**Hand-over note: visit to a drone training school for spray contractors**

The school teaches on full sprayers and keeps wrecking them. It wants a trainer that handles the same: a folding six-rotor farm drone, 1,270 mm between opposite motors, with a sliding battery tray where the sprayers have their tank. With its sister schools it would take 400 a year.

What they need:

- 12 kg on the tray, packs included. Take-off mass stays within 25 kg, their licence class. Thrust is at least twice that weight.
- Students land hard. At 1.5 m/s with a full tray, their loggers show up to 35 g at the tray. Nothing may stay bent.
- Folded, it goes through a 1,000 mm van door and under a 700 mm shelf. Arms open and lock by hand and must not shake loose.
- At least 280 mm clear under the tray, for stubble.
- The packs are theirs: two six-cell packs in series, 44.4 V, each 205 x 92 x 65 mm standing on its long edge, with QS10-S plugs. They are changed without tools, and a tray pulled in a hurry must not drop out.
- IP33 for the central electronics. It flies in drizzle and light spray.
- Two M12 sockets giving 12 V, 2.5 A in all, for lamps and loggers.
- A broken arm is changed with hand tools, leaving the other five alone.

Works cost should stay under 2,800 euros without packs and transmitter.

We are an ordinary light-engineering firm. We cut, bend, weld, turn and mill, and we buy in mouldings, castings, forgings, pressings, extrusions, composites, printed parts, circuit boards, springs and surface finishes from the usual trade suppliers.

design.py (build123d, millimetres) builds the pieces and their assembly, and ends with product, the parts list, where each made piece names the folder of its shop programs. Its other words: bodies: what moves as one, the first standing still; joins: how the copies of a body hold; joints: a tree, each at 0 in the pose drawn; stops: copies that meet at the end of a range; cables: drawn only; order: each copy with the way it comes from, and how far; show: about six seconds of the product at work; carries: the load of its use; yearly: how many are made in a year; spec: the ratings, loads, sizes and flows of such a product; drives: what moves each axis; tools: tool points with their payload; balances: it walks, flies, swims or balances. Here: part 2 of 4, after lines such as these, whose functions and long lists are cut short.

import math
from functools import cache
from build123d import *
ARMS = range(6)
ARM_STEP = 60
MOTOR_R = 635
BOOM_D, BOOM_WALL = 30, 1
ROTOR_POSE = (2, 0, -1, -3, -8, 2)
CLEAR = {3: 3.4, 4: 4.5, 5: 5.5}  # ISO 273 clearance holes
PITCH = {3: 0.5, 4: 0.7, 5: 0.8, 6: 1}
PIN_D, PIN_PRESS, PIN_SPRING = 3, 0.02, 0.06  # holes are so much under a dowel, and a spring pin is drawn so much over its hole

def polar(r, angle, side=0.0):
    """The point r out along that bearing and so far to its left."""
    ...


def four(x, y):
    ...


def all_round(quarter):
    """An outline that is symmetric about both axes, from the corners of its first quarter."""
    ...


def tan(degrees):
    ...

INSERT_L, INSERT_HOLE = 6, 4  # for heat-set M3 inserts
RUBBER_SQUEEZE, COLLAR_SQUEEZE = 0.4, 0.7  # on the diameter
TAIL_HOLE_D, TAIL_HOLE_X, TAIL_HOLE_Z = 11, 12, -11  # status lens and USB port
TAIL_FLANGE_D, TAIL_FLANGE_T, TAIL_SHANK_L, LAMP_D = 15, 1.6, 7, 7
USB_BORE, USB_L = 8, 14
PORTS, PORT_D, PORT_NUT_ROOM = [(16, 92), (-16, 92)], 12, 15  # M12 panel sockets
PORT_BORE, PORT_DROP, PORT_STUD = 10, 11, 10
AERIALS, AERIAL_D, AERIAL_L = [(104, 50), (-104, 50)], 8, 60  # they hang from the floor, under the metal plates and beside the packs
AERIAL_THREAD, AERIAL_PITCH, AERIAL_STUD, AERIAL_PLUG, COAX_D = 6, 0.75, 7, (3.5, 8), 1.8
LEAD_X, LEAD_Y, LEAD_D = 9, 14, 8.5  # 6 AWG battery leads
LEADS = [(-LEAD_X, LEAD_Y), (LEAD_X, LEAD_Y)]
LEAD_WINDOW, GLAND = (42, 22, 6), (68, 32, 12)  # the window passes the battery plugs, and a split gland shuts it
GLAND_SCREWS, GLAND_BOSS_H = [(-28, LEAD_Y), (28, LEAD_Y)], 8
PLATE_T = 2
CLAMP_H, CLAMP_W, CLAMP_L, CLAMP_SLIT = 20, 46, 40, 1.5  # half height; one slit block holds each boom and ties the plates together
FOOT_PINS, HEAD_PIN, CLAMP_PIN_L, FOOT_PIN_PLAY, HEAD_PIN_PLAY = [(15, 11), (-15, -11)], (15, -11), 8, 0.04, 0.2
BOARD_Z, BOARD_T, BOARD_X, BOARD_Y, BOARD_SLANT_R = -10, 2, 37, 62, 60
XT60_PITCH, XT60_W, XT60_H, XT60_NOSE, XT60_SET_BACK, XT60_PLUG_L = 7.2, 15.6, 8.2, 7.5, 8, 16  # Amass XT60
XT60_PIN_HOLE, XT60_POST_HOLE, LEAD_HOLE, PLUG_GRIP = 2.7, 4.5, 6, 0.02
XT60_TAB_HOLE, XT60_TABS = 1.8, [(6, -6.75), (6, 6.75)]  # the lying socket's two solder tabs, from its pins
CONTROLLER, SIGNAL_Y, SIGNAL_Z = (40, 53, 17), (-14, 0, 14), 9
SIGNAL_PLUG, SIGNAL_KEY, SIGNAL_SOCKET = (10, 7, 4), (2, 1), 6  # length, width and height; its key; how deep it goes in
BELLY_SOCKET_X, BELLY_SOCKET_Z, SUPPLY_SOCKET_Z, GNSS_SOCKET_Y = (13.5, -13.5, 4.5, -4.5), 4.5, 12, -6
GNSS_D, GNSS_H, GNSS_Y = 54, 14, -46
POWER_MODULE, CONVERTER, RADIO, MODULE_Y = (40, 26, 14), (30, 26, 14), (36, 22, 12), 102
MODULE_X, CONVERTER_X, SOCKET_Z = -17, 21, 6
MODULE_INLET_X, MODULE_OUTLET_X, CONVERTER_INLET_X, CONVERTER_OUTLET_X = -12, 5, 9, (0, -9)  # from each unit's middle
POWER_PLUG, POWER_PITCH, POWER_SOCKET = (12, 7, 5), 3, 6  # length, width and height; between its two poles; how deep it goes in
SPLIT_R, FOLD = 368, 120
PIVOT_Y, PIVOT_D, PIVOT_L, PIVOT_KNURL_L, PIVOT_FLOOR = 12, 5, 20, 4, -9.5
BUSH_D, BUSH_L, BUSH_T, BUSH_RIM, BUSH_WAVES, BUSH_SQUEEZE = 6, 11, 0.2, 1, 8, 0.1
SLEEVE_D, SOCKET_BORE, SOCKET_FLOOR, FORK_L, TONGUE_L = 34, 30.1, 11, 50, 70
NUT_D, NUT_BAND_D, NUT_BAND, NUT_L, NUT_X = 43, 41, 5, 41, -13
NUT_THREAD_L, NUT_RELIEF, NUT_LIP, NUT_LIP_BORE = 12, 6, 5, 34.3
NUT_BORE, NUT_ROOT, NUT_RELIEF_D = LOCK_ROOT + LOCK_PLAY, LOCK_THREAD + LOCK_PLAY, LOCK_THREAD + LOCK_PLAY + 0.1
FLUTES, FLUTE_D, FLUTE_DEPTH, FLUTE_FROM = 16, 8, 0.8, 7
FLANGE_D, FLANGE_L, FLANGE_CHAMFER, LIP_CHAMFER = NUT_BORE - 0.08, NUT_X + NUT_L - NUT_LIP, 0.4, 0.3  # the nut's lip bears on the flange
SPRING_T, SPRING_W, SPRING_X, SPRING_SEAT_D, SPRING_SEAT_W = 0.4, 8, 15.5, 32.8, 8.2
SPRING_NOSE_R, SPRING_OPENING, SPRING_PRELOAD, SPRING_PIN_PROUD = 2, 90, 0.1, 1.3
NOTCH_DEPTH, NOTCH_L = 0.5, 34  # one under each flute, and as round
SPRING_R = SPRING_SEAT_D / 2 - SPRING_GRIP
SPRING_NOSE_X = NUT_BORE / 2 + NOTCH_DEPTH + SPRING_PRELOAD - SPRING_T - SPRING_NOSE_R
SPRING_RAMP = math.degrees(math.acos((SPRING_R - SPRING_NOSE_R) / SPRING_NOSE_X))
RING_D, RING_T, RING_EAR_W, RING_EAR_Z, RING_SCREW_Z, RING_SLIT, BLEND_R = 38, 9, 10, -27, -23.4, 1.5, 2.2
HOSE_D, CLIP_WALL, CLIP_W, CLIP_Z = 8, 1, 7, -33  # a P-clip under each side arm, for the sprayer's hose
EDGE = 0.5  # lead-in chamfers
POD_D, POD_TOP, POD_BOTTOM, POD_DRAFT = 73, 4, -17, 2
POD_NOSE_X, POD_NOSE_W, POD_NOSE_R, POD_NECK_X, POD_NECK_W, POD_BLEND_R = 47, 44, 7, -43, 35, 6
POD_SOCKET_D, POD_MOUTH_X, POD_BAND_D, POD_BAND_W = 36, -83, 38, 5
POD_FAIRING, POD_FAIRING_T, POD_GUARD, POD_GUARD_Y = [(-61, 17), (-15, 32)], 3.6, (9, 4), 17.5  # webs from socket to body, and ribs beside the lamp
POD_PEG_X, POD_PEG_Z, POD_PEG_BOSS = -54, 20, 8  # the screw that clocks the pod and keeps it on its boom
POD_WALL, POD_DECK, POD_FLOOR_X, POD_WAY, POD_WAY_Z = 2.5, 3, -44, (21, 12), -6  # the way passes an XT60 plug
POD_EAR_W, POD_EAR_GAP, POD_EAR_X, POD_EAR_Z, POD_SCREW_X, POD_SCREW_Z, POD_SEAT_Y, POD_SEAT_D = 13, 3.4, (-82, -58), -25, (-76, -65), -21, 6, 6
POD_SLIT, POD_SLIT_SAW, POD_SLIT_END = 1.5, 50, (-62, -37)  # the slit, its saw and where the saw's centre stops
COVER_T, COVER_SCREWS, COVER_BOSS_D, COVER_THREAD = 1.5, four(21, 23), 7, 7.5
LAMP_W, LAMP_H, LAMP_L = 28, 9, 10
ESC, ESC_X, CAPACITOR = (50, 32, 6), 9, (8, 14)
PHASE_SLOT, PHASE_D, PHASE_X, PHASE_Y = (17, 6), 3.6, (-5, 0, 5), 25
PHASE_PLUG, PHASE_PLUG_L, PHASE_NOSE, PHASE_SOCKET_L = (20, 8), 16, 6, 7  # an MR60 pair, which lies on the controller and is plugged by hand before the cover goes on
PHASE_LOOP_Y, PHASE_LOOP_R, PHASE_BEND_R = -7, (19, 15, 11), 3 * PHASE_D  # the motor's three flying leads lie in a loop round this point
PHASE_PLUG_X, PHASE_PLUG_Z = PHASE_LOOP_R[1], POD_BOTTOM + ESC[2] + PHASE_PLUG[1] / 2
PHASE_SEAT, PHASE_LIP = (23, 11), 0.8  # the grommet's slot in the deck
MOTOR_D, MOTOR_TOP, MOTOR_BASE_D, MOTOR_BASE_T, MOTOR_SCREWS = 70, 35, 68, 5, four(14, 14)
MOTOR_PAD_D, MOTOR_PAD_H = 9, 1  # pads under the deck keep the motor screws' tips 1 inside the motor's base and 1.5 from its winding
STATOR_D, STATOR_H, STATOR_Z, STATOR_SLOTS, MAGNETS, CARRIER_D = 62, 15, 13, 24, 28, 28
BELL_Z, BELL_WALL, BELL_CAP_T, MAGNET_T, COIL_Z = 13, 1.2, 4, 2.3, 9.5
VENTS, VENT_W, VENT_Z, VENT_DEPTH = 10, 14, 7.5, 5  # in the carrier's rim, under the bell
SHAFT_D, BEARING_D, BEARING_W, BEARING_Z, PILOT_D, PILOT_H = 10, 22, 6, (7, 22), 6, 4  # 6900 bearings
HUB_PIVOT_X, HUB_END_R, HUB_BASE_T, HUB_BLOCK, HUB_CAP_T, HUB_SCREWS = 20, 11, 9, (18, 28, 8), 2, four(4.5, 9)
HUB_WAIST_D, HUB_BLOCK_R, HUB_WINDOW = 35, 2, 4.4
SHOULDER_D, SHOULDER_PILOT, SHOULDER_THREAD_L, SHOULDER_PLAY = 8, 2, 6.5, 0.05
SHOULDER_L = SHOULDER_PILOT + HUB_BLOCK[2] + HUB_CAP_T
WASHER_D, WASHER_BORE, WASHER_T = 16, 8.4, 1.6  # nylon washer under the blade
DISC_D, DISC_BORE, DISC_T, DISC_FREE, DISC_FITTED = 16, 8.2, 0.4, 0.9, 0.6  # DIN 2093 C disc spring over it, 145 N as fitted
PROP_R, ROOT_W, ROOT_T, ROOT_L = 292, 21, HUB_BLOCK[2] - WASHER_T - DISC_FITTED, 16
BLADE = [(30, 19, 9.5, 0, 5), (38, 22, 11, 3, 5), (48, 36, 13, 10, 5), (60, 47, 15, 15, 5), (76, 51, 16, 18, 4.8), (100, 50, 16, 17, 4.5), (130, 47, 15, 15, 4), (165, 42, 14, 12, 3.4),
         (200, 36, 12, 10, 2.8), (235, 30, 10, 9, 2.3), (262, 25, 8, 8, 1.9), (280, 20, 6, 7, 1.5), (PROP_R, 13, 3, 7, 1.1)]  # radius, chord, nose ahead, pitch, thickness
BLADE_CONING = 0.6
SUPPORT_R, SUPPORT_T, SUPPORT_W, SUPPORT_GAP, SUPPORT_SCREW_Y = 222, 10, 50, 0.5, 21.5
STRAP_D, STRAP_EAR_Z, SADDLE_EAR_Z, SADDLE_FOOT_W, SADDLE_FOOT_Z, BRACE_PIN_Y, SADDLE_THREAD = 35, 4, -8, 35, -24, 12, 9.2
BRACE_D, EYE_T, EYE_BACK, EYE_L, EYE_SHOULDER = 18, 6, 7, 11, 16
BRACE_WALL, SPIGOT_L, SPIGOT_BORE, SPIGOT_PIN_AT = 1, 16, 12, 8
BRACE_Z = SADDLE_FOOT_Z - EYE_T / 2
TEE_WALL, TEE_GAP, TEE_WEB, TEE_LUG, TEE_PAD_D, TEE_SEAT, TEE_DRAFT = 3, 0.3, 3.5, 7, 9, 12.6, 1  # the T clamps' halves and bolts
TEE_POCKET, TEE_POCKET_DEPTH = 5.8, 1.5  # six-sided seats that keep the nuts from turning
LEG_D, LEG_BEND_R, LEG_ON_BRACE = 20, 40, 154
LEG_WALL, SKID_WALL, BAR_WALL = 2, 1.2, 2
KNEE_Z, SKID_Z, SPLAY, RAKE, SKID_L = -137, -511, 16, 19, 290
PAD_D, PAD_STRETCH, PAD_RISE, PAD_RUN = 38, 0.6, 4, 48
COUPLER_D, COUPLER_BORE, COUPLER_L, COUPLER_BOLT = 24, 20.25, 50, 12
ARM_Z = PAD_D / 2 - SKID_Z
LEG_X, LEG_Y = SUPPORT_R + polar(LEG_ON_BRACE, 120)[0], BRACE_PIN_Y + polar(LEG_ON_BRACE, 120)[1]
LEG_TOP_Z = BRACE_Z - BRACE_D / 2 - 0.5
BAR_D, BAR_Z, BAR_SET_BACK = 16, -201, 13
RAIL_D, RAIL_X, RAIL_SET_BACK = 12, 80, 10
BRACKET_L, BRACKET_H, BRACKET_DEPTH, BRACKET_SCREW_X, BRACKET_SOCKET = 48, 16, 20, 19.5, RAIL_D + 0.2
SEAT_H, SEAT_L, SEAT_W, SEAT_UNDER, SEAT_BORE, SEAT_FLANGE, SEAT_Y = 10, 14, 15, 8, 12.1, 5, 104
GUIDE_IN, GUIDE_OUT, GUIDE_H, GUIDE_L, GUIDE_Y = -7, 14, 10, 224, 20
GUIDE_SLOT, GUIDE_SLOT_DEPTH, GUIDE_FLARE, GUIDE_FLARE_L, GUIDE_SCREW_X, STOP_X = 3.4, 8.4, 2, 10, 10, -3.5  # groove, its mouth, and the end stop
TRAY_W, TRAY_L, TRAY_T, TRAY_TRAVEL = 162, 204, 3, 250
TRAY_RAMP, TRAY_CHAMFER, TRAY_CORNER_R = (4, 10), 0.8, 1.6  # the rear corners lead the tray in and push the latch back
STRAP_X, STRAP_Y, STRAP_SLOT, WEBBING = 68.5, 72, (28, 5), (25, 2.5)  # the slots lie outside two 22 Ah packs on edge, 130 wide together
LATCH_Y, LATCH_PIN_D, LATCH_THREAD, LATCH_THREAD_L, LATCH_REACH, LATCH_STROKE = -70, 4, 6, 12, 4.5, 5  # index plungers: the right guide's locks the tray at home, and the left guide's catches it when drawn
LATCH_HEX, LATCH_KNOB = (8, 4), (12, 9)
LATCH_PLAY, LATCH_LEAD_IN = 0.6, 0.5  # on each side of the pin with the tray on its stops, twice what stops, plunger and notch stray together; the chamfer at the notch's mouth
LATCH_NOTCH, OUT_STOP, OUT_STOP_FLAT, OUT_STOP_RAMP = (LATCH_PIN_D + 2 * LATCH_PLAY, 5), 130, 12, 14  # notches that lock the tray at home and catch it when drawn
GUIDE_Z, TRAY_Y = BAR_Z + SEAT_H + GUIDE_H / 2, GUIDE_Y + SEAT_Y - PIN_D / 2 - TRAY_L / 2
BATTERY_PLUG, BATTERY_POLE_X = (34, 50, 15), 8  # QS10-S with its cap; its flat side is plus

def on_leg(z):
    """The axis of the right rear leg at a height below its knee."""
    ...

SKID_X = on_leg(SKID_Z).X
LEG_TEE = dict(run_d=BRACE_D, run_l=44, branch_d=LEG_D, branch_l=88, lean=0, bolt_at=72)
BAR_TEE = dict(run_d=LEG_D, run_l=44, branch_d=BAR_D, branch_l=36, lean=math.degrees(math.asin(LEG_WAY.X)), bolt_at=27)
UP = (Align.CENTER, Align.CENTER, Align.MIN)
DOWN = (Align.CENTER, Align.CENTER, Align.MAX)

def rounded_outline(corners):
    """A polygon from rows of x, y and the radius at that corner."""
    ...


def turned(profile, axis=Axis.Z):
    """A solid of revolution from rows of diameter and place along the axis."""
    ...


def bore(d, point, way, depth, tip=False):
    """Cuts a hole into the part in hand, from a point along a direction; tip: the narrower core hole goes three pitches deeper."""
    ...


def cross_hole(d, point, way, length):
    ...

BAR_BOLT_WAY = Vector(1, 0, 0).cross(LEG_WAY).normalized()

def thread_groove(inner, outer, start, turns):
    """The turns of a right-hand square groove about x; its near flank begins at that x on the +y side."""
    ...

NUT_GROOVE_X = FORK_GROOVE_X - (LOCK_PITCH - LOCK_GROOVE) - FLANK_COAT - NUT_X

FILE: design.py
def make_pivot_bush():
    """The tolerance ring. Its waves stand as they do when free, a tenth into the pin; they are drawn solid, and its split is left off"""
    outer, crest = BUSH_D + PIN_PRESS, PIVOT_D / 2 - BUSH_SQUEEZE
    with BuildPart() as bush:
        Cylinder(outer / 2, BUSH_L)
        Hole(outer / 2 - BUSH_T)
        with PolarLocations(crest + BUSH_D / 4, BUSH_WAVES):
            Cylinder(BUSH_D / 4, BUSH_L - 2 * BUSH_RIM)
        Cylinder(outer / 2, BUSH_L, mode=Mode.INTERSECT)
    return bush.part


NUT_OUTSIDE = [(NUT_BAND_D + 1, 0), (NUT_D, EDGE), (NUT_D, NUT_L - NUT_BAND - 1), (NUT_BAND_D, NUT_L - NUT_BAND), (NUT_BAND_D, NUT_L - 1.5), (NUT_BAND_D - 3, NUT_L)]
NUT_INSIDE = [(NUT_ROOT + 0.2, 0), (NUT_BORE, 1.3), (NUT_BORE, NUT_L - NUT_LIP), (NUT_LIP_BORE + 2 * LIP_CHAMFER, NUT_L - NUT_LIP), (NUT_LIP_BORE, NUT_L - NUT_LIP + LIP_CHAMFER), (NUT_LIP_BORE, NUT_L)]


def make_lock_nut():
    with BuildPart() as nut:
        add(turned([*NUT_OUTSIDE, *NUT_INSIDE[::-1]], Axis.X))
        bore(NUT_RELIEF_D, (NUT_THREAD_L, 0, 0), (1, 0, 0), NUT_RELIEF)
        for turn in thread_groove(NUT_BORE - 1, NUT_ROOT, NUT_GROOVE_X, 5):
            add(turn, mode=Mode.SUBTRACT)
        with BuildSketch(Plane.YZ.offset(FLUTE_FROM)):
            with PolarLocations((NUT_D + FLUTE_D) / 2 - FLUTE_DEPTH, FLUTES):
                Circle(FLUTE_D / 2)
        extrude(amount=NUT_L, mode=Mode.SUBTRACT)
        with BuildSketch(Plane.YZ):
            with PolarLocations((NUT_BORE - FLUTE_D) / 2 + NOTCH_DEPTH, FLUTES):
                Circle(FLUTE_D / 2)
        extrude(amount=NOTCH_L, mode=Mode.SUBTRACT)
    return nut.part


def spring_outline(over):
    """So far outside the spring plate's inner face: round in its seat, and running out straight to a nose on each side."""
    seat, nose = SPRING_R + over, SPRING_NOSE_R + over
    x, y = polar(nose, SPRING_RAMP)
    with BuildSketch() as outline:
        Circle(seat)
        Polygon(*all_round([(SPRING_NOSE_X + x, y), polar(seat, SPRING_RAMP)]), align=None)
        with Locations((SPRING_NOSE_X, 0), (-SPRING_NOSE_X, 0)):
            Circle(nose)
    return outline.sketch


def make_spring_plate():
    """Open at -y, and kept from turning by a pin at +y. Its noses stand as they do when free, a tenth into their notches."""
    with BuildPart() as plate:
        with BuildSketch():
            add(spring_outline(SPRING_T))
            add(spring_outline(0), mode=Mode.SUBTRACT)
            Polygon((0, 0), *(polar(NUT_D, side * SPRING_OPENING / 2 - 90) for side in (-1, 1)), align=None, mode=Mode.SUBTRACT)
        extrude(amount=SPRING_W / 2, both=True)
        bore(PIN_D + HEAD_PIN_PLAY, (0, 0, 0), (0, 1, 0), NUT_D)
    return plate.part


def ring_outline():
    with BuildSketch() as outline:
        Circle(RING_D / 2)
        with Locations((0, RING_EAR_Z / 2)):
            RectangleRounded(RING_EAR_W, -RING_EAR_Z, 1)
        fillet(outline.vertices().filter_by_position(Axis.Y, -RING_D / 2, -SLEEVE_D / 2), BLEND_R)
    return outline.sketch


def make_socket_ring():
    with BuildPart() as ring:
        extrude(ring_outline(), amount=RING_T)
        Hole(SLEEVE_D / 2)
        Box(RING_SLIT, -RING_EAR_Z, RING_T, align=(Align.CENTER, Align.MAX, Align.MIN), mode=Mode.SUBTRACT)
        bore(CLEAR[3], (0, RING_SCREW_Z, RING_T / 2), (1, 0, 0), RING_EAR_W)
        bore(3, (0, RING_SCREW_Z, RING_T / 2), (-1, 0, 0), RING_EAR_W)
    return ring.part


def make_hose_clip():
    """A bought P-clip, in the coordinates of the socket ring to whose ear it is screwed."""
    ear, outer = RING_EAR_W / 2, HOSE_D / 2 + CLIP_WALL
    with BuildPart() as clip:
        with BuildSketch(Plane.XY.offset(RING_T / 2)):
            with Locations((ear, CLIP_Z)):
                Rectangle(2 * CLIP_WALL, RING_SCREW_Z + CLIP_W / 2 - CLIP_Z, align=(Align.MIN, Align.MIN))
            with Locations((ear + 2 * CLIP_WALL - outer, CLIP_Z)):
                Circle(outer)
                Circle(HOSE_D / 2, mode=Mode.SUBTRACT)
        extrude(amount=CLIP_W / 2, both=True)
        bore(CLEAR[3], (0, RING_SCREW_Z, RING_T / 2), (1, 0, 0), RING_EAR_W)
    return clip.part


# ================================================================ drive pod
@cache
def pod_plan(inset=0.0):
    with BuildSketch() as plan:
        Circle(POD_D / 2 - inset)
        with Locations((POD_NOSE_X / 2, 0)):
            RectangleRounded(POD_NOSE_X - 2 * inset, POD_NOSE_W - 2 * inset, POD_NOSE_R - inset)
        with Locations((POD_NECK_X / 2, 0)):
            RectangleRounded(-POD_NECK_X - 2 * inset, POD_NECK_W - 2 * inset, POD_NOSE_R - 2 - inset)
        fillet([v for v in plan.vertices() if abs(math.hypot(v.X, v.Y) - POD_D / 2 + inset) < 0.01 and abs(v.Y) > 1], POD_BLEND_R + inset)
    return plan.sketch


@cache
def pod_body():
    """The housing as a solid; the die parts in the boom's plane."""
    ear_top = 1 - BOOM_D / 2
    with BuildPart() as body:
        extrude(pod_plan(), amount=POD_BOTTOM, taper=POD_DRAFT / 2)
        extrude(pod_plan(), amount=POD_TOP, taper=6 * POD_DRAFT)
        add(turned([(0, POD_MOUTH_X), (POD_SOCKET_D, POD_MOUTH_X), (POD_SOCKET_D, POD_FLOOR_X - 0.5), (POD_SOCKET_D - 5, POD_FLOOR_X + 3), (0, POD_FLOOR_X + 5)], Axis.X))
        with BuildSketch(Plane.XY.offset(POD_EAR_Z)):
            ear = (POD_EAR_W - 0.6 - POD_EAR_GAP) / 2
            with Locations(*[(sum(POD_EAR_X) / 2, side * (POD_EAR_GAP + ear) / 2) for side in (1, -1)]):
                RectangleRounded(POD_EAR_X[1] - POD_EAR_X[0], ear, 1.5)
        extrude(amount=ear_top - POD_EAR_Z, taper=-POD_DRAFT)
        for x in POD_SCREW_X:
            flanks = [(0, -0.5), (POD_SOCKET_D - 1, -0.5), (POD_BAND_D, -0.25), (POD_BAND_D, 0.25), (POD_SOCKET_D - 1, 0.5), (0, 0.5)]
            add(turned([(d, x + at * POD_BAND_W) for d, at in flanks], Axis.X))
        with BuildSketch():
            Polygon(*POD_FAIRING[::-1], *((x, -y) for x, y in POD_FAIRING), align=None)
        extrude(amount=POD_FAIRING_T / 2, taper=6 * POD_DRAFT, both=True)
        with BuildSketch():
            with Locations((POD_NOSE_X, POD_GUARD_Y), (POD_NOSE_X, -POD_GUARD_Y)):
                RectangleRounded(*POD_GUARD, 1.5)
        extrude(amount=POD_BOTTOM, taper=POD_DRAFT / 2)
        with Locations((POD_PEG_X, 0, POD_PEG_Z)):
            Cone(POD_PEG_BOSS / 2 + 1, POD_PEG_BOSS / 2, POD_PEG_Z - BOOM_D / 2, align=DOWN)
    return body.part


@cache
def pod_room():
    """The room for the controller, with the lamp's window and the grommet's slot, open downward."""
    depth = POD_TOP - POD_DECK - POD_BOTTOM
    with BuildPart() as room:
        loft([Pos(0, 0, POD_BOTTOM + rise) * pod_plan(POD_WALL - 0.2 + rise * tan(POD_DRAFT)) for rise in (-2, depth)], ruled=True)
        fillet(room.faces().sort_by(Axis.Z)[-1].edges(), 1)
        with BuildSketch(Plane.XY.offset(POD_BOTTOM - 2)):
            with Locations((POD_NOSE_X - 2, 0)):
                Rectangle(8, LAMP_W + 1)
        extrude(amount=LAMP_H + 2, taper=POD_DRAFT)
        for x, y in COVER_SCREWS:
            with BuildSketch(Plane.XY.offset(POD_BOTTOM - 2)):
                with Locations((x * 1.1, y * 1.1)):
                    SlotCenterToCenter(math.hypot(x, y) / 5, COVER_BOSS_D, rotation=math.degrees(math.atan2(y, x)))
            extrude(amount=depth + 3, taper=-POD_DRAFT, mode=Mode.SUBTRACT)
        with Locations(*[(x, y, POD_TOP - POD_DECK) for x, y in MOTOR_SCREWS]):
            Cone(MOTOR_PAD_D / 2, (MOTOR_PAD_D + MOTOR_PAD_H) / 2, MOTOR_PAD_H, align=DOWN, mode=Mode.SUBTRACT)
        with BuildSketch(Plane.XY.offset(POD_TOP - POD_DECK)):
            with Locations((0, PHASE_Y)):
                SlotOverall(*PHASE_SEAT)
        extrude(amount=POD_DECK, taper=POD_DRAFT)
    return room.part


def pod_way():
    """The tapered passage from the socket's floor into the controller's room."""
    with BuildPart() as passage:
        with BuildSketch(Plane.YZ.offset(POD_FLOOR_X - 1)):
            with Locations((0, POD_WAY_Z)):
                SlotOverall(*POD_WAY)
        extrude(amount=7, taper=2 * POD_DRAFT)
    return passage.part


def make_pod_housing():
    with BuildPart() as pod:
        add(pod_body())
        add([pod_room(), pod_way()], mode=Mode.SUBTRACT)
        add(turned([(0, POD_MOUTH_X), (SOCKET_BORE + 2 * EDGE, POD_MOUTH_X), (SOCKET_BORE, POD_MOUTH_X + EDGE), (SOCKET_BORE, POD_FLOOR_X), (0, POD_FLOOR_X)], Axis.X), mode=Mode.SUBTRACT)
        with BuildSketch(Plane.XZ):
            with Locations((POD_SLIT_END[0] - POD_SLIT_SAW / 2, POD_SLIT_END[1])):
                SlotCenterToCenter(POD_SLIT_SAW, POD_SLIT_SAW)
        extrude(amount=POD_SLIT / 2, both=True, mode=Mode.SUBTRACT)
        for x in POD_SCREW_X:
            bore(POD_SEAT_D, (x, POD_SEAT_Y, POD_SCREW_Z), (0, 1, 0), POD_EAR_W)
            bore(CLEAR[3], (x, 0, POD_SCREW_Z), (0, 1, 0), POD_EAR_W)
            bore(3, (x, 0, POD_SCREW_Z), (0, -1, 0), POD_EAR_W)
        bore(3, (POD_PEG_X, 0, 0), (0, 0, 1), POD_PEG_Z)
        for x, y in MOTOR_SCREWS:
            bore(CLEAR[4], (x, y, POD_TOP), (0, 0, -1), POD_DECK + MOTOR_PAD_H)
        for x, y in COVER_SCREWS:
            bore(3, (x, y, POD_BOTTOM), (0, 0, 1), COVER_THREAD, tip=True)
    return pod.part


def make_phase_grommet():
    """It shuts the slot that passes the motor's plug, and grips the three leads. Its lip lies under z = 0. The knife cuts that let it on to them are left off"""
    with BuildPart() as grommet:
        with BuildSketch():
            SlotOverall(*[size + RUBBER_SQUEEZE for size in PHASE_SEAT])
        extrude(amount=POD_DECK, taper=POD_DRAFT)
        with BuildSketch():
            SlotOverall(*[size + 2 * PHASE_LIP for size in PHASE_SEAT])
        extrude(amount=-PHASE_LIP)
        with BuildSketch():
            with Locations(*[(x, 0) for x in PHASE_X]):
                Circle((PHASE_D - RUBBER_SQUEEZE) / 2)
        extrude(amount=POD_DECK, both=True, mode=Mode.SUBTRACT)
    return grommet.part


def make_pod_cover():
    with BuildPart() as cover:
        extrude(pod_plan(0.4), amount=COVER_T)
        with Locations(*COVER_SCREWS):
            Hole(CLEAR[3] / 2)
    return cover.part


def hub_outline():
    with BuildSketch() as outline:
        SlotCenterToCenter(2 * HUB_PIVOT_X, 2 * HUB_END_R)
        Circle(HUB_WAIST_D / 2)
        fillet([v for v in outline.vertices() if abs(abs(v.Y) - HUB_END_R) < 0.01 and abs(v.X) < HUB_PIVOT_X - 1], 6)
    return outline.sketch


def make_propeller_hub():
    with BuildPart() as hub:
        extrude(hub_outline(), amount=HUB_BASE_T)
        with BuildSketch(Plane.XY.offset(HUB_BASE_T)):
            RectangleRounded(*HUB_BLOCK[:2], HUB_BLOCK_R)
            with Locations(*[(x, y + math.copysign(HUB_WINDOW, y)) for x, y in HUB_SCREWS]):
                SlotCenterToCenter(2 * HUB_WINDOW, HUB_WINDOW, rotation=90, mode=Mode.SUBTRACT)
        extrude(amount=HUB_BLOCK[2])
        Hole(PILOT_D / 2 + 0.025)
        with Locations(*HUB_SCREWS):
            Hole(CLEAR[3] / 2)
        with Locations((HUB_PIVOT_X, 0, HUB_BASE_T), (-HUB_PIVOT_X, 0, HUB_BASE_T)):
            Hole(5 / 2)
            Cylinder((SHOULDER_D + SHOULDER_PLAY) / 2, SHOULDER_PILOT, align=DOWN, mode=Mode.SUBTRACT)
    return hub.part


def make_hub_cap():
    with BuildPart() as cap:
        extrude(hub_outline(), amount=HUB_CAP_T)
        with Locations(*HUB_SCREWS):
            Hole(CLEAR[3] / 2)
        with Locations((HUB_PIVOT_X, 0), (-HUB_PIVOT_X, 0)):
            Hole((SHOULDER_D + SHOULDER_PLAY) / 2)
    return cap.part


def aerofoil(r, chord, nose, pitch, thickness, hand):
    """The blade's section at a radius; hand 1 leads with its +y edge."""
    camber, rise = 0.035 * chord * min(pitch / 7, 1), (r - BLADE[0][0]) * tan(BLADE_CONING)
    faces = []
    for side in (1, -1):
        points = []
        for s in (0, 0.03, 0.12, 0.3, 0.55, 0.8, 1):
            depth = 1.3 * thickness * math.sqrt(s) * (1 - s)
            y, z = polar(nose - s * chord, pitch, 4 * camber * s * (1 - s) + side * depth)
            points.append((r - HUB_PIVOT_X, hand * y, z + rise))
        faces.append(Edge.make_spline(points, parameters=list(range(len(points)))))
    return Wire(faces)


def blade(hand):
    with BuildPart() as piece:
        with BuildSketch():
            Circle(ROOT_W / 2)
            Rectangle(ROOT_L, ROOT_W, align=(Align.MIN, Align.CENTER))
        extrude(amount=ROOT_T / 2, both=True)
        chamfer(piece.edges().filter_by(Axis.Y).group_by(Axis.X)[-1], 1.2)
        add(Solid.make_loft([aerofoil(*row, hand) for row in BLADE]))
        Hole(SHOULDER_D / 2 + SHOULDER_PLAY)
    return piece.part


def make_anticlockwise_blade():
    return blade(1)


def make_clockwise_blade():
    return blade(-1)


# ---------------------------------------------------------------- the bought motor, controller and lamp; carrier, stator, winding and bell in the pod's coordinates
def make_motor_carrier():
    top = BEARING_Z[1] + BEARING_W
    with BuildPart() as carrier:
        add(turned([(BEARING_D, POD_TOP), (MOTOR_BASE_D, POD_TOP), (MOTOR_BASE_D, POD_TOP + MOTOR_BASE_T), (CARRIER_D + 3, POD_TOP + MOTOR_BASE_T), (CARRIER_D + 3, STATOR_Z),
                    (CARRIER_D, STATOR_Z), (CARRIER_D, top), (BEARING_D, top), (BEARING_D, BEARING_Z[1]), (BEARING_D - 2, BEARING_Z[1]),
                    (BEARING_D - 2, BEARING_Z[0] + BEARING_W), (BEARING_D, BEARING_Z[0] + BEARING_W)]))
        with BuildSketch(Plane.XY.offset(POD_TOP)):
            with PolarLocations(PHASE_Y, 4):
                SlotOverall(*PHASE_SLOT, rotation=90)
            with Locations(*MOTOR_SCREWS):
                Circle(4 / 2)
        extrude(amount=MOTOR_BASE_T, mode=Mode.SUBTRACT)
        with Locations((0, 0, POD_TOP)):
            add(sleeve(MOTOR_BASE_D, MOTOR_BASE_D - 3, BELL_Z - 0.5 - POD_TOP))
        with BuildSketch(Plane.XY.offset(VENT_Z)):
            with PolarLocations(MOTOR_BASE_D / 2, VENTS):
                Rectangle(2 * VENT_DEPTH, VENT_W)
        extrude(amount=BELL_Z, mode=Mode.SUBTRACT)
    return carrier.part


def phase_key(inset):
    """The section of the three-pole pair's nose: round at one end, square at the other."""
    length, width = (size - 2 * inset for size in PHASE_PLUG)
    with BuildSketch() as key:
        SlotOverall(length, width)
        Rectangle(length / 2 - 1.5, width, align=(Align.MIN, Align.CENTER))
    return key.sketch


def make_phase_plug():
    """It ends the motor's flying leads. Its mouth is on z = 0."""
    with BuildPart() as plug:
        with BuildSketch():
            SlotOverall(*PHASE_PLUG)
        extrude(amount=PHASE_PLUG_L)
        extrude(phase_key(1.2 + PLUG_GRIP), amount=PHASE_NOSE + EDGE, mode=Mode.SUBTRACT)
    return plug.part


def make_motor_stator():
    with BuildPart() as stator:
        with BuildSketch(Plane.XY.offset(STATOR_Z)):
            Circle(CARRIER_D / 2 + 4)
            with PolarLocations(STATOR_D / 2 - 8, STATOR_SLOTS):
                Rectangle(15, 2.4)
            with PolarLocations(STATOR_D / 2 - 0.9, STATOR_SLOTS):
                Rectangle(1.4, 6)
            Circle(CARRIER_D / 2, mode=Mode.SUBTRACT)
        extrude(amount=STATOR_H)
    return stator.part


def make_motor_winding():
    """The 24 coils, joined by the ring of their links."""
    inner, outer, head = CARRIER_D / 2 + 5, STATOR_D / 2 - 2, 2.5
    with BuildPart() as coils:
        with BuildSketch(Plane.XY.offset(COIL_Z)):
            with PolarLocations(0, STATOR_SLOTS):
                Polygon((inner, -2.2), (outer, -3.3), (outer, 3.3), (inner, 2.2), align=None)
        extrude(amount=STATOR_Z + STATOR_H + head - COIL_Z)
        with BuildSketch(Plane.XY.offset(COIL_Z)):
            Circle(inner + 1.5)
            Circle(inner - 1.5, mode=Mode.SUBTRACT)
        extrude(amount=head - 0.5)
        add(make_motor_stator(), mode=Mode.SUBTRACT)
    return coils.part


def make_motor_bell():
    """Bell, magnets and shaft."""
    inside, cap, race = MOTOR_D - 2 * BELL_WALL, MOTOR_TOP - BELL_CAP_T, BEARING_Z[1] + BEARING_W
    groove = BEARING_Z[0] - 1
    with BuildPart() as bell:
        add(turned([(0, groove - 1.5), (SHAFT_D, groove - 1.5), (SHAFT_D, groove), (SHAFT_D - 2, groove), (SHAFT_D - 2, BEARING_Z[0]), (SHAFT_D, BEARING_Z[0]), (SHAFT_D, race), (SHAFT_D + 3, race),
                    (SHAFT_D + 3, cap - 1), (CARRIER_D, cap - 1), (CARRIER_D + 2, cap), (inside, cap), (inside, BELL_Z), (MOTOR_D, BELL_Z), (MOTOR_D, cap - 3), (MOTOR_D - 1, cap - 2.5), (MOTOR_D, cap - 2),
                    (MOTOR_D, cap + 1), (MOTOR_D - 7, MOTOR_TOP), (PILOT_D, MOTOR_TOP), (PILOT_D, MOTOR_TOP + PILOT_H), (0, MOTOR_TOP + PILOT_H)]))
        with BuildSketch(Plane.XY.offset(STATOR_Z)):
            with PolarLocations((inside - MAGNET_T) / 2 + 0.1, MAGNETS):
                Rectangle(MAGNET_T + 0.2, 5.5)
        extrude(amount=STATOR_H)
        with BuildSketch(Plane.XY.offset(MOTOR_TOP)):
            with PolarLocations(STATOR_D / 2 - 6, 10):
                SlotOverall(10, 4, rotation=90)
            with Locations(*HUB_SCREWS):
                Circle(3 / 2)
        extrude(amount=-BELL_CAP_T - 1, mode=Mode.SUBTRACT)
    return bell.part


def sleeve(outer, inner, length):
    with BuildPart() as piece:
        Cylinder(outer / 2, length, align=UP)
        Hole(inner / 2)
    return piece.part


def make_shaft_clip():
    with BuildPart() as clip:
        add(sleeve(SHAFT_D + 4, SHAFT_D - 2, 1))
        Box(SHAFT_D, 4, 1, align=(Align.MIN, Align.CENTER, Align.MIN), mode=Mode.SUBTRACT)
    return clip.part


PHASE_MATE = Pos(PHASE_PLUG_X, PHASE_LOOP_Y + PHASE_PLUG_L, PHASE_PLUG_Z) * Plane.XZ.location  # where plug and socket butt; z points to the plug's back


def make_speed_controller():
    """A potted board with its two capacitors, and on top the lying socket for the motor."""
    mate = Plane(Pos(-ESC_X, 0, -POD_BOTTOM) * PHASE_MATE)
    with BuildPart() as esc:
        with BuildSketch():
            RectangleRounded(*ESC[:2], 5)
        extrude(amount=ESC[2])
        with Locations(*[((ESC[0] - CAPACITOR[0]) / 2, side * (CAPACITOR[1] + 1) / 2, ESC[2] + 3) for side in (1, -1)]):
            Cylinder(CAPACITOR[0] / 2, CAPACITOR[1], rotation=(90, 0, 0))
        with BuildSketch(mate):
            SlotOverall(*PHASE_PLUG)
        extrude(amount=-PHASE_SOCKET_L)
        extrude(mate * phase_key(1.2), amount=PHASE_NOSE)
    return esc.part

def make_pod_lamp():
    with BuildPart() as lamp:
        Box(LAMP_L, LAMP_W, LAMP_H - 0.2, align=(Align.MAX, Align.CENTER, Align.MIN))
        fillet(lamp.edges().filter_by(Axis.Z), 2)
    return lamp.part


# ================================================================ cross supports
def strap_outline():
    with BuildSketch() as outline:
        Circle(STRAP_D / 2)
        Rectangle(SUPPORT_W, 2 * STRAP_EAR_Z)
        fillet([v for v in outline.vertices() if v.Y > 1 and abs(v.X) < STRAP_D / 2], BLEND_R)
        Circle(BOOM_D / 2, mode=Mode.SUBTRACT)
        split(bisect_by=Plane((0, SUPPORT_GAP, 0), z_dir=(0, 1, 0)))
    return outline.sketch


def make_arm_strap():
    with BuildPart() as strap:
        extrude(strap_outline(), amount=SUPPORT_T / 2, both=True)
        for side in (1, -1):
            bore(CLEAR[3], (side * SUPPORT_SCREW_Y, STRAP_EAR_Z, 0), (0, -1, 0), STRAP_EAR_Z)
    return strap.part


def saddle_outline():
    half = [(SADDLE_FOOT_W / 2, SADDLE_FOOT_Z, 2), (SADDLE_FOOT_W / 2, SADDLE_EAR_Z, BLEND_R), (SUPPORT_W / 2, SADDLE_EAR_Z, 1), (SUPPORT_W / 2, -SUPPORT_GAP, 0)]
    with BuildSketch() as outline:
        add(rounded_outline([*half, *((-x, y, r) for x, y, r in half[::-1])]))
        Circle(BOOM_D / 2, mode=Mode.SUBTRACT)
    return outline.sketch


def make_arm_saddle():
    with BuildPart() as saddle:
        extrude(saddle_outline(), amount=SUPPORT_T / 2, both=True)
        for side in (1, -1):
            bore(3, (side * SUPPORT_SCREW_Y, 0, 0), (0, -1, 0), -SADDLE_EAR_Z)
            bore(4, (side * BRACE_PIN_Y, SADDLE_FOOT_Z, 0), (0, 1, 0), SADDLE_THREAD, tip=True)
    return saddle.part


SPIGOT_D = BRACE_D - 2 * BRACE_WALL - 0.25
EYE_OUTSIDE = [(SPIGOT_D - 2 * EDGE, EYE_SHOULDER + SPIGOT_L), (SPIGOT_D, EYE_SHOULDER + SPIGOT_L - EDGE), (SPIGOT_D, EYE_SHOULDER), (BRACE_D, EYE_SHOULDER), (BRACE_D, 3 - EYE_BACK), (BRACE_D - 6, -EYE_BACK)]


def make_brace_end():
    with BuildPart() as eye:
        add(turned([*EYE_OUTSIDE, (0, -EYE_BACK), (0, EYE_SHOULDER), (SPIGOT_BORE, EYE_SHOULDER), (SPIGOT_BORE, EYE_SHOULDER + SPIGOT_L)], Axis.X))
        with Locations(*[(EYE_L, 0, side * (EYE_T + BRACE_D) / 2) for side in (1, -1)]):
            Box(2 * BRACE_D, BRACE_D, BRACE_D, align=(Align.MAX, Align.CENTER, Align.CENTER), mode=Mode.SUBTRACT)
        cross_hole(CLEAR[4], (0, 0, 0), (0, 0, 1), BRACE_D)
        cross_hole(PIN_D, (EYE_SHOULDER + SPIGOT_PIN_AT, 0, 0), (0, 0, 1), BRACE_D)
    return eye.part


def tee_bolts(run_d, run_l, branch_d, branch_l, lean, bolt_at):
    """x, y and height of the seat for each bolt: two in the crotches, one through the run, one through the branch. The run lies along x."""
    down = run_d / 2 + TEE_WALL + TEE_LUG / 2 + 0.5
    aside = (branch_d / 2 + TEE_WALL + TEE_LUG / 2 + 0.5) / math.cos(math.radians(lean))
    crotches = [(down * tan(lean) + side * aside, -down, TEE_GAP + TEE_WEB) for side in (1, -1)]
    return [*crotches, (0, 0, TEE_SEAT), (*polar(bolt_at, lean - 90), TEE_SEAT)]


def tee_cores(run_d, run_l, branch_d, branch_l, lean, bolt_at):
    """The two tubes that a tee grips, drawn on past its ends."""
    way = (*polar(1, lean - 90), 0)
    return [Solid.make_cylinder(run_d / 2, 4 * run_l, Plane((-2 * run_l, 0, 0), z_dir=(1, 0, 0))),
            Solid.make_cylinder(branch_d / 2, 2 * branch_l, Plane(Vector(way) * 3, z_dir=way))]


def tee_barrel(d, start, end):
    """Half a sleeve for a tube along x, with drafted ends."""
    with BuildPart() as barrel:
        with BuildSketch(Plane.XY.offset(TEE_GAP)):
            with Locations(((start + end) / 2, 0)):
                Rectangle(end - start, 2 * d)
        extrude(amount=d, taper=TEE_DRAFT)
        Cylinder(d / 2 + TEE_WALL, 4 * end, rotation=(0, 90, 0), mode=Mode.INTERSECT)
    return barrel.part


def tee_half(**sizes):
    """Half of a moulded T clamp, lying on its split face."""
    bolts, lean, run = tee_bolts(**sizes), sizes["lean"], sizes["run_l"] / 2
    with BuildPart() as half:
        add(tee_barrel(sizes["run_d"], -run, run))
        add(tee_barrel(sizes["branch_d"], 5, sizes["branch_l"]), rotation=(0, 0, lean - 90))
        for x, y, _ in bolts[:2]:
            with BuildSketch(Plane.XY.offset(TEE_GAP)):
                with Locations((x * 0.8, y * 0.8)):
                    SlotCenterToCenter(0.4 * math.hypot(x, y), TEE_LUG + 2, rotation=math.degrees(math.atan2(y, x)))
            extrude(amount=TEE_WEB + TEE_POCKET_DEPTH, taper=TEE_DRAFT)
        with Locations(*[(x, y, z + TEE_POCKET_DEPTH) for x, y, z in bolts[2:]]):
            Cone(TEE_PAD_D / 2 + 0.5, TEE_PAD_D / 2, TEE_WALL + TEE_POCKET_DEPTH, align=DOWN)
        for seat in bolts:
            with BuildSketch(Plane(seat)):
                RegularPolygon(TEE_POCKET / 2, 6, major_radius=False)
            extrude(amount=TEE_POCKET_DEPTH, mode=Mode.SUBTRACT)
        add(tee_cores(**sizes), mode=Mode.SUBTRACT)
        with Locations(*[(x, y) for x, y, _ in bolts]):
            Hole(CLEAR[3] / 2)
    return half.part


def bar_tee(hand):
    return dict(BAR_TEE, lean=hand * BAR_TEE["lean"])


def make_leg_tee():
    return tee_half(**LEG_TEE)


def make_bar_clamp_left():
    return tee_half(**bar_tee(-1))


def make_bar_clamp_right():
    return tee_half(**bar_tee(1))


# ================================================================ landing gear and tray
def leg_corners(hand):
    """Top, knee, heel and toe of a rear leg, counted from its top; hand 1 is the right one."""
    top = Vector(LEG_X, LEG_Y, LEG_TOP_Z)
    corners = [top, on_leg(KNEE_Z), on_leg(SKID_Z), Vector(SKID_X, SKID_L / 2, SKID_Z)]
    return [Vector(hand * (p.X - top.X), p.Y - top.Y, p.Z - top.Z) for p in corners]


def leg_holes(hand):
    """Middle and direction of the bolt holes for tee, crossbar clamp and coupler."""
    top = Vector(LEG_X, LEG_Y, LEG_TOP_Z)
    holes = [(Vector(LEG_X, LEG_Y, BRACE_Z - LEG_TEE["bolt_at"]), Vector(*polar(1, 30), 0)), (on_leg(BAR_Z), BAR_BOLT_WAY),
             (Vector(SKID_X, SKID_L / 2 + COUPLER_BOLT, SKID_Z), Vector(1, 0, 0))]
    return [(Vector(hand * (p.X - top.X), p.Y - top.Y, p.Z - top.Z), Vector(hand * way.X, way.Y, way.Z)) for p, way in holes]


def bend_at(before, corner, after):
    """Start, middle and end of the leg's bend at a corner."""
    back, on = (before - corner).normalized(), (after - corner).normalized()
    half = math.radians(back.get_angle(on)) / 2
    reach = LEG_BEND_R / math.tan(half)
    return corner + back * reach, corner + (back + on).normalized() * LEG_BEND_R * (1 / math.sin(half) - 1), corner + on * reach


def swept_tube(start, bends, end, outer, inner):
    with BuildPart() as piece:
        with BuildLine() as path:
            for bend in bends:
                Line(start, bend[0])
                ThreePointArc(*bend)
                start = bend[2]
            Line(start, end)
        with BuildSketch(Plane(path.wire() @ 0, z_dir=path.wire() % 0)):
            Circle(outer / 2)
            Circle(inner / 2, mode=Mode.SUBTRACT)
        sweep(path=path.wire())
    return piece.part


def leg(hand):
    top, knee, heel, toe = leg_corners(hand)
    with BuildPart() as piece:
        add(swept_tube(top, [bend_at(top, knee, heel), bend_at(knee, heel, toe)], toe, LEG_D, LEG_D - 2 * LEG_WALL))
        for middle, way in leg_holes(hand):
            cross_hole(CLEAR[3], middle, way, LEG_D + 2)
    return piece.part


def make_right_leg():
    return leg(1)


def make_left_leg():
    return leg(-1)


def make_landing_pad():
    """A length of foam tube as it lies round the heel: the skid runs along x, and the leg rises in XY."""
    _, knee, heel, toe = leg_corners(1)
    rise = Vector(*polar(1, (knee - heel).get_angle(toe - heel)), 0)
    bend = bend_at(rise, Vector(0, 0, 0), Vector(1, 0, 0))
    return swept_tube(bend[0] + rise * PAD_RISE, [bend], bend[2] + Vector(PAD_RUN, 0, 0), PAD_D, LEG_D - PAD_STRETCH)


def bracket_outline():
    """Section of the rail bracket, about the crossbar's axis."""
    with BuildSketch() as outline:
        with Locations((BRACKET_DEPTH - BRACKET_H / 2, 0)):
            Rectangle(BRACKET_H, BRACKET_H)
        Circle(BAR_D / 2, mode=Mode.SUBTRACT)
    return outline.sketch


def make_rail_bracket():
    with BuildPart() as bracket:
        extrude(bracket_outline(), amount=BRACKET_L / 2, both=True)
        bore(BRACKET_SOCKET, (RAIL_SET_BACK, 0, 0), (1, 0, 0), BRACKET_DEPTH)
        for side in (1, -1):
            bore(3, (0, 0, side * BRACKET_SCREW_X), (1, 0, 0), BRACKET_DEPTH)
    return bracket.part


def seat_outline():
    """Outline of the guide's seat, about the rail's axis; its flange points to +x."""
    side, flange = SEAT_W / 2, SEAT_H - SEAT_FLANGE
    return rounded_outline([(-side, -SEAT_UNDER, 4), (side, -SEAT_UNDER, 4), (side, flange, BLEND_R), (GUIDE_OUT, flange, 0.5), (GUIDE_OUT, SEAT_H, 0.5), (-side, SEAT_H, 0.5)])


def make_guide_seat():
    with BuildPart() as seat:
        extrude(seat_outline(), amount=SEAT_L / 2, both=True)
        Hole(SEAT_BORE / 2)
        cross_hole(CLEAR[3], (0, 0, 0), (1, 0, 0), SEAT_W)
        bore(3, (GUIDE_SCREW_X, SEAT_H, 0), (0, -1, 0), SEAT_FLANGE + BLEND_R)
    return seat.part


GROOVE_FLANK = [(-GUIDE_L / 2, GUIDE_SLOT / 2 + GUIDE_FLARE), (GUIDE_FLARE_L - GUIDE_L / 2, GUIDE_SLOT / 2), (GUIDE_L / 2, GUIDE_SLOT / 2)]  # y and z


def make_tray_guide():
    """The groove opens toward -x, and its mouth is at -y. Turned over, it is the left guide."""
    width, latch = GUIDE_OUT - GUIDE_IN, (GUIDE_OUT, LATCH_Y - GUIDE_Y, 0)
    with BuildPart() as guide:
        with Locations((GUIDE_IN + width / 2, 0, 0)):
            Box(width, GUIDE_L, GUIDE_H)
        with BuildSketch(Plane.YZ.offset(GUIDE_IN)):
            Polygon(*((y, -z) for y, z in GROOVE_FLANK), *GROOVE_FLANK[::-1], align=None)
        extrude(amount=GUIDE_SLOT_DEPTH, mode=Mode.SUBTRACT)
        with Locations((GUIDE_SCREW_X, SEAT_Y), (GUIDE_SCREW_X, -SEAT_Y)):
            Hole(CLEAR[3] / 2)
        with Locations((STOP_X, SEAT_Y)):
            Hole((PIN_D - PIN_PRESS) / 2)
        bore(LATCH_THREAD - PITCH[LATCH_THREAD], latch, (-1, 0, 0), width)
        bore(LATCH_THREAD, latch, (-1, 0, 0), LATCH_THREAD_L + 2 * PITCH[LATCH_THREAD])
    return guide.part


def tray_outline():
    """The right edge has the notch that locks the tray at home, and the left edge the ramp and shoulder of the out-stop."""
    edge, end, home, r = TRAY_W / 2, TRAY_L / 2, LATCH_Y - TRAY_Y, TRAY_CORNER_R
    half, floor, shoulder = LATCH_NOTCH[0] / 2, TRAY_W / 2 - LATCH_NOTCH[1], home + OUT_STOP + LATCH_PIN_D / 2
    throat, mouth = edge - LATCH_LEAD_IN, half + LATCH_LEAD_IN
    lock = [(edge, home - mouth, 0), (throat, home - half, 0), (floor, home - half, r), (floor, home + half, r), (throat, home + half, 0), (edge, home + mouth, 0)]
    catch = [(edge, shoulder - OUT_STOP_FLAT - OUT_STOP_RAMP, 0), (floor, shoulder - OUT_STOP_FLAT, 4 * r), (floor, shoulder, r), (edge, shoulder, 0)]
    right, left = ([(edge, -end, r), *notch, (edge, end - TRAY_RAMP[1], 0), (edge - TRAY_RAMP[0], end, 0)] for notch in (lock, catch))
    return rounded_outline([*right, *((-x, y, radius) for x, y, radius in left[::-1])])


def make_battery_tray():
    with BuildPart() as tray:
        with BuildSketch():
            add(tray_outline())
            with Locations(*four(STRAP_X, STRAP_Y)):
                SlotOverall(*STRAP_SLOT, rotation=90, mode=Mode.SUBTRACT)
        extrude(amount=TRAY_T)
        chamfer(tray.edges().filter_by(Axis.X).group_by(Axis.Y)[-1], TRAY_CHAMFER)
    return tray.part


def make_pack_strap():
    span, (width, thickness) = 2 * STRAP_X - STRAP_SLOT[1] + 0.6, WEBBING
    with BuildPart() as strap:
        with BuildSketch(Plane.XZ):
            RectangleRounded(span + 2 * thickness, TRAY_T + 2 * thickness, thickness)
            Rectangle(span, TRAY_T, mode=Mode.SUBTRACT)
        extrude(amount=width / 2, both=True)
    return strap.part


def make_latch_body():
    """The index plunger's body; it seats on z = 0, and its spring is left undrawn"""
    with BuildPart() as body:
        with BuildSketch():
            RegularPolygon(LATCH_HEX[0] / 2, 6, major_radius=False)
        extrude(amount=LATCH_HEX[1])
        Cylinder(LATCH_THREAD / 2, LATCH_THREAD_L, align=DOWN)
        Hole(LATCH_PIN_D / 2 + 0.03)
    return body.part


def make_latch_pin():
    tip, foot, (knob, height) = -LATCH_THREAD_L - LATCH_REACH, LATCH_HEX[1], LATCH_KNOB
    return turned([(0, tip), (LATCH_PIN_D - 0.6, tip), (LATCH_PIN_D, tip + 0.3), (LATCH_PIN_D, foot), (LATCH_HEX[0], foot), (LATCH_HEX[0], foot + height / 2), (knob, foot + height - 3),
                   (knob, foot + height - 1), (knob - 2, foot + height), (0, foot + height)])


# ================================================================ bought electrics
def case(size, radius=3):
    with BuildPart() as box:
        with BuildSketch():
            RectangleRounded(*size[:2], radius)
        extrude(amount=size[2])
        chamfer(box.edges().group_by(Axis.Z)[-1], radius / 3)
    return box.part


def signal_section(inset):
    """The keyed section of the controller's plugs."""
    with BuildSketch() as section:
        Rectangle(SIGNAL_PLUG[1], SIGNAL_PLUG[2] - 2 * inset)
        with Locations((SIGNAL_PLUG[1] / 4, 0)):
            Rectangle(SIGNAL_KEY[0], SIGNAL_PLUG[2] / 2 + SIGNAL_KEY[1], align=(Align.CENTER, Align.MIN))
    return section.sketch


def wall_socket(x, y, z, bearing):
    """A socket's mouth in an upright wall, with z outward."""
    return Pos(x, y, z) * Rot(0, 0, bearing) * Plane.YZ.location


SIGNAL_SEATS = [(1, SIGNAL_Y[1]), (1, SIGNAL_Y[2]), (-1, SIGNAL_Y[2]), (-1, SIGNAL_Y[1]), (-1, SIGNAL_Y[0]), (1, SIGNAL_Y[0])]
CONTROLLER_SOCKETS = {
    **{f"rotor {k + 1}": wall_socket(side * CONTROLLER[0] / 2, y, SIGNAL_Z, 90 - 90 * side) for k, (side, y) in enumerate(SIGNAL_SEATS)},
    **{name: wall_socket(x, CONTROLLER[1] / 2, BELLY_SOCKET_Z, 90) for name, x in zip(("port 1", "port 2", "lamp", "USB"), BELLY_SOCKET_X)},
    "supply": wall_socket(0, CONTROLLER[1] / 2, SUPPLY_SOCKET_Z, 90),
    "radio": wall_socket(0, -CONTROLLER[1] / 2, SIGNAL_Z, -90),
    "satellite": Pos(0, GNSS_SOCKET_Y, CONTROLLER[2]),
}


def make_flight_controller():
    with BuildPart() as unit:
        add(case(CONTROLLER))
        for mouth in CONTROLLER_SOCKETS.values():
            extrude(mouth * signal_section(PLUG_GRIP), amount=-SIGNAL_SOCKET, mode=Mode.SUBTRACT)
    return unit.part


def make_signal_plug():
    """The socket's mouth is at z = 0."""
    with BuildPart() as plug:
        extrude(Plane.XY.offset(-SIGNAL_SOCKET) * signal_section(0), amount=SIGNAL_PLUG[0])
    return plug.part


def power_section(inset):
    """The keyed section of the two-pole power plugs."""
    w, h = POWER_PLUG[1] / 2 - inset, POWER_PLUG[2] / 2 - inset
    return rounded_outline([(w, -h, 0), (w, h - 1.5, 0), (w - 1.5, h, 0), (-w, h, 0), (-w, -h, 0)])


def front_sockets(size, *places):
    """Mouths in the wall of a case that faces the hatch."""
    return [wall_socket(x, -size[1] / 2, SOCKET_Z, -90) for x in places]


MODULE_SOCKETS = front_sockets(POWER_MODULE, MODULE_INLET_X)
CONVERTER_SOCKETS = front_sockets(CONVERTER, CONVERTER_INLET_X, *CONVERTER_OUTLET_X)
RADIO_SOCKETS = [wall_socket(side * RADIO[0] / 2, 0, SOCKET_Z, 90 - 90 * side) for side in (1, -1)]


def power_unit(size, sockets):
    with BuildPart() as unit:
        add(case(size, 2))
        for mouth in sockets:
            extrude(mouth * power_section(PLUG_GRIP), amount=-POWER_SOCKET, mode=Mode.SUBTRACT)
    return unit.part


def make_power_module():
    return power_unit(POWER_MODULE, MODULE_SOCKETS)


def make_port_converter():
    return power_unit(CONVERTER, CONVERTER_SOCKETS)


def make_power_plug():
    """The socket's mouth is at z = 0."""
    with BuildPart() as plug:
        extrude(Plane.XY.offset(-POWER_SOCKET) * power_section(0), amount=POWER_PLUG[0])
    return plug.part


def make_radio_receiver():
    with BuildPart() as unit:
        add(case(RADIO))
        with Locations(*RADIO_SOCKETS):
            Cylinder(AERIAL_PLUG[0] / 2 - PLUG_GRIP, AERIAL_PLUG[1] / 2, align=DOWN, mode=Mode.SUBTRACT)
    return unit.part


def make_aerial_plug():
    with BuildPart() as plug:
        Cylinder(AERIAL_PLUG[0] / 2, AERIAL_PLUG[1])
        chamfer(plug.edges().filter_by(GeomType.CIRCLE), 0.3)
    return plug.part


def make_aerial():
    """A rubber stub; its flange bears on z = 0 from below."""
    flange, tip = AERIAL_D + 2, AERIAL_D - 2
    return turned([(0, AERIAL_STUD), (AERIAL_THREAD, AERIAL_STUD), (AERIAL_THREAD, 0), (flange, 0), (flange, -3), (AERIAL_D, -4), (tip, 1 - AERIAL_L), (tip - 2, -AERIAL_L), (0, -AERIAL_L)])


def make_satellite_receiver():
    with BuildPart() as puck:
        Cylinder(GNSS_D / 2, GNSS_H, align=UP)
        fillet(puck.edges().sort_by(Axis.Z)[-1], 6)
    return puck.part


def xt60_section(inset):
    """The keyed section of an XT60 plug: plus is at its flat side, minus at its two cut corners."""
    w, h = XT60_W / 2 - inset, XT60_H / 2 - inset
    return rounded_outline([(w, -h, 0), (w, h, 0), (2.4 - w, h, 0), (-w, h - 2.4, 0), (-w, 2.4 - h, 0), (2.4 - w, -h, 0)])


def make_pod_socket():
    """A lying XT60 socket: its pins stand at x = 0, and its nose points along x."""
    middle = Plane.YZ.shift_origin((0, 0, XT60_H / 2))
    with BuildPart() as socket:
        extrude(middle.offset(-2) * xt60_section(0), amount=XT60_SET_BACK + 2)
        extrude(middle.offset(XT60_SET_BACK) * xt60_section(1), amount=XT60_NOSE)
        with Locations((0, XT60_PITCH / 2), (0, -XT60_PITCH / 2)):
            Cylinder(XT60_PIN_HOLE / 2 - 0.1, BOARD_T + 1, align=DOWN)
        with Locations(*[(x, y, XT60_H / 2) for x, y in XT60_TABS]):
            Box(XT60_TAB_HOLE - 0.3, 0.4, XT60_H / 2 + BOARD_T + 1, align=DOWN)
    return socket.part


def make_pod_plug():
    with BuildPart() as plug:
        extrude(Plane.YZ * xt60_section(0), amount=XT60_PLUG_L)
        extrude(Plane.YZ * xt60_section(1 + PLUG_GRIP), amount=XT60_NOSE, mode=Mode.SUBTRACT)
    return plug.part


def make_spare_socket():
    with BuildPart() as socket:
        extrude(xt60_section(0), amount=XT60_SET_BACK)
        extrude(xt60_section(1), amount=XT60_SET_BACK + XT60_NOSE)
        with Locations((XT60_PITCH / 2, 0, 0), (-XT60_PITCH / 2, 0, 0)):
            Cylinder(XT60_POST_HOLE / 2 - 0.1, BOARD_T + 1, align=DOWN)
        for side in (1, -1):
            bore(3.5, (side * XT60_PITCH / 2, 0, XT60_SET_BACK), (0, 0, 1), XT60_NOSE)
    return socket.part


def make_battery_plug():
    """Its leads leave at +y: plus at +x, and minus at the cut corners."""
    width, length, height = BATTERY_PLUG
    with BuildPart() as plug:
        Box(*BATTERY_PLUG, align=UP)
        chamfer(plug.edges().filter_by(Axis.Y).group_by(Axis.X)[0], 4)
        with Locations((1, -length / 2, height / 2)):
            Box(width - 6, length / 2, height - 3, mode=Mode.SUBTRACT)
    return plug.part


def make_outside_port():
    """M12 panel socket; its flange bears on z = 0 from below."""
    return turned([(0, PORT_STUD), (PORT_D, PORT_STUD), (PORT_D, 0), (PORT_D + 5, 0), (PORT_D + 5, -2.5), (PORT_D + 2, -2.5), (PORT_D + 2, -PORT_DROP), (PORT_BORE, -PORT_DROP), (PORT_BORE, -3), (0, -3)])


def make_lead_gland():
    """A bought frame that closes round both leads and grips them; its two halves and rubber inserts are drawn as one"""
    with BuildPart() as gland:
        with BuildSketch():
            with Locations((0, LEAD_Y)):
                RectangleRounded(*GLAND[:2], 6)
            with Locations(*LEADS):
                Circle(LEAD_D / 2, mode=Mode.SUBTRACT)
            with Locations(*GLAND_SCREWS):
                Circle(CLEAR[3] / 2, mode=Mode.SUBTRACT)
        extrude(amount=-GLAND[2])
    return gland.part


def make_usb_port():
    shank = TAIL_HOLE_D - 0.1
    return turned([(0, -USB_L), (shank, -USB_L), (shank, 0), (TAIL_FLANGE_D, 0), (TAIL_FLANGE_D, TAIL_FLANGE_T), (USB_BORE, TAIL_FLANGE_T), (USB_BORE, -5), (0, -5)])


def make_status_lamp():
    return turned([(0, -5), (TAIL_HOLE_D - 1, -5), (TAIL_HOLE_D - 1, 0), (LAMP_D, 0), (LAMP_D, TAIL_SHANK_L - 2), (LAMP_D - 3, TAIL_SHANK_L - 0.5), (0, TAIL_SHANK_L - 0.5)])


# ================================================================ standard parts
def screw(d, length, head, key):
    """head: its profile from the bearing face up."""
    top = head[-1][1]
    with BuildPart() as piece:
        add(turned([(0, -length), (0.78 * d, -length), (d, 0.12 * d - length), (d, 0), *head, (0, top)]))
        if key:
            with BuildSketch(Plane.XY.offset(top)):
                RegularPolygon(key / 2, 6, major_radius=False)
            extrude(amount=-0.55 * top, mode=Mode.SUBTRACT)
    return piece.part


@cache
def cap_screw(d, length):
    across, key = {3: (5.5, 2.5), 4: (7, 3)}[d]
    return screw(d, length, [(across, 0), (across, 0.9 * d), (0.9 * across, d)], key)


@cache
def button_screw(d, length):
    across, key = 1.9 * d, {3: 2, 4: 2.5}[d]
    return screw(d, length, [(across, 0), (across, 0.08 * d), (0.88 * across, 0.25 * d), (0.68 * across, 0.43 * d), (0.44 * across, 0.55 * d)], key)


def make_blade_bolt():
    with BuildPart() as piece:
        add(screw(5, SHOULDER_L + SHOULDER_THREAD_L, [(12, 0), (12, 1.8), (10.4, 2.8)], 3))
        Cylinder(SHOULDER_D / 2, SHOULDER_L, align=DOWN)
    return piece.part


def make_disc_spring():
    """At its free height, so it stands into the cap that presses it down."""
    return turned([(DISC_D, 0), (DISC_D, DISC_T), (DISC_BORE, DISC_FREE), (DISC_BORE, DISC_FREE - DISC_T)])


@cache
def nut(d, flats, height, collar=0.0):
    with BuildPart() as piece:
        with BuildSketch():
            RegularPolygon(flats / 2, 6, major_radius=False)
        extrude(amount=height)
        if collar:
            Cylinder(flats / 2 - 0.15, height + collar, align=UP)
        Hole(d / 2)
    return piece.part


def make_insert():
    return turned([(3, 0), (INSERT_HOLE, 0), (INSERT_HOLE, -INSERT_L), (3, -INSERT_L)])


def dowel(d, length):
    return turned([(0, 0), (0.8 * d, 0), (d, 0.1 * d), (d, length - 0.1 * d), (0.8 * d, length), (0, length)])


def spring_pin(d, length):
    """A spring pin as it sits, from z = 0 down; its coils or slot are left off"""
    outer, inner = d + PIN_SPRING, d / 2
    return turned([(inner, 0), (0.9 * d, 0), (outer, -0.1 * d), (outer, 0.1 * d - length), (0.9 * d, -length), (inner, -length)])


# ================================================================ where each copy stands
FRAME = Pos(0, 0, ARM_Z)
ARM = [FRAME * Rot(0, 0, ARM_STEP * k) for k in ARMS]
SPLIT = [arm * Pos(SPLIT_R, 0, 0) for arm in ARM]
POD = [arm * Pos(MOTOR_R, 0, 0) for arm in ARM]
ROTOR = [pod * Rot(0, 0, 90 + pose) for pod, pose in zip(POD, ROTOR_POSE)]
BLADE_Z = MOTOR_TOP + HUB_BASE_T + WASHER_T + ROOT_T / 2
CAP_Z = MOTOR_TOP + HUB_BASE_T + HUB_BLOCK[2]
ROOTS = [rotor * Rot(0, 0, turn) * Pos(HUB_PIVOT_X, 0, 0) for rotor in ROTOR for turn in (0, 180)]
ACROSS = Plane.YZ.location  # stands a piece that is drawn in XY across the boom
FLIP = Rot(180, 0, 0)
PLATE_TOP = CLAMP_H + PLATE_T
CORNERS = [(1, 1), (-1, 1), (-1, -1), (1, -1)]  # of braces and legs: right rear, left rear, left front, right front
BRACE = [FRAME * Pos(sx * SUPPORT_R, sy * BRACE_PIN_Y, BRACE_Z) * Rot(0, 0, math.degrees(math.atan2(sy * tan(ARM_STEP), -sx))) for sx, sy in CORNERS]
LEG = [FRAME * Pos(sx * LEG_X, sy * LEG_Y, LEG_TOP_Z) * Rot(0, 0, 90 - 90 * sy) for sx, sy in CORNERS]
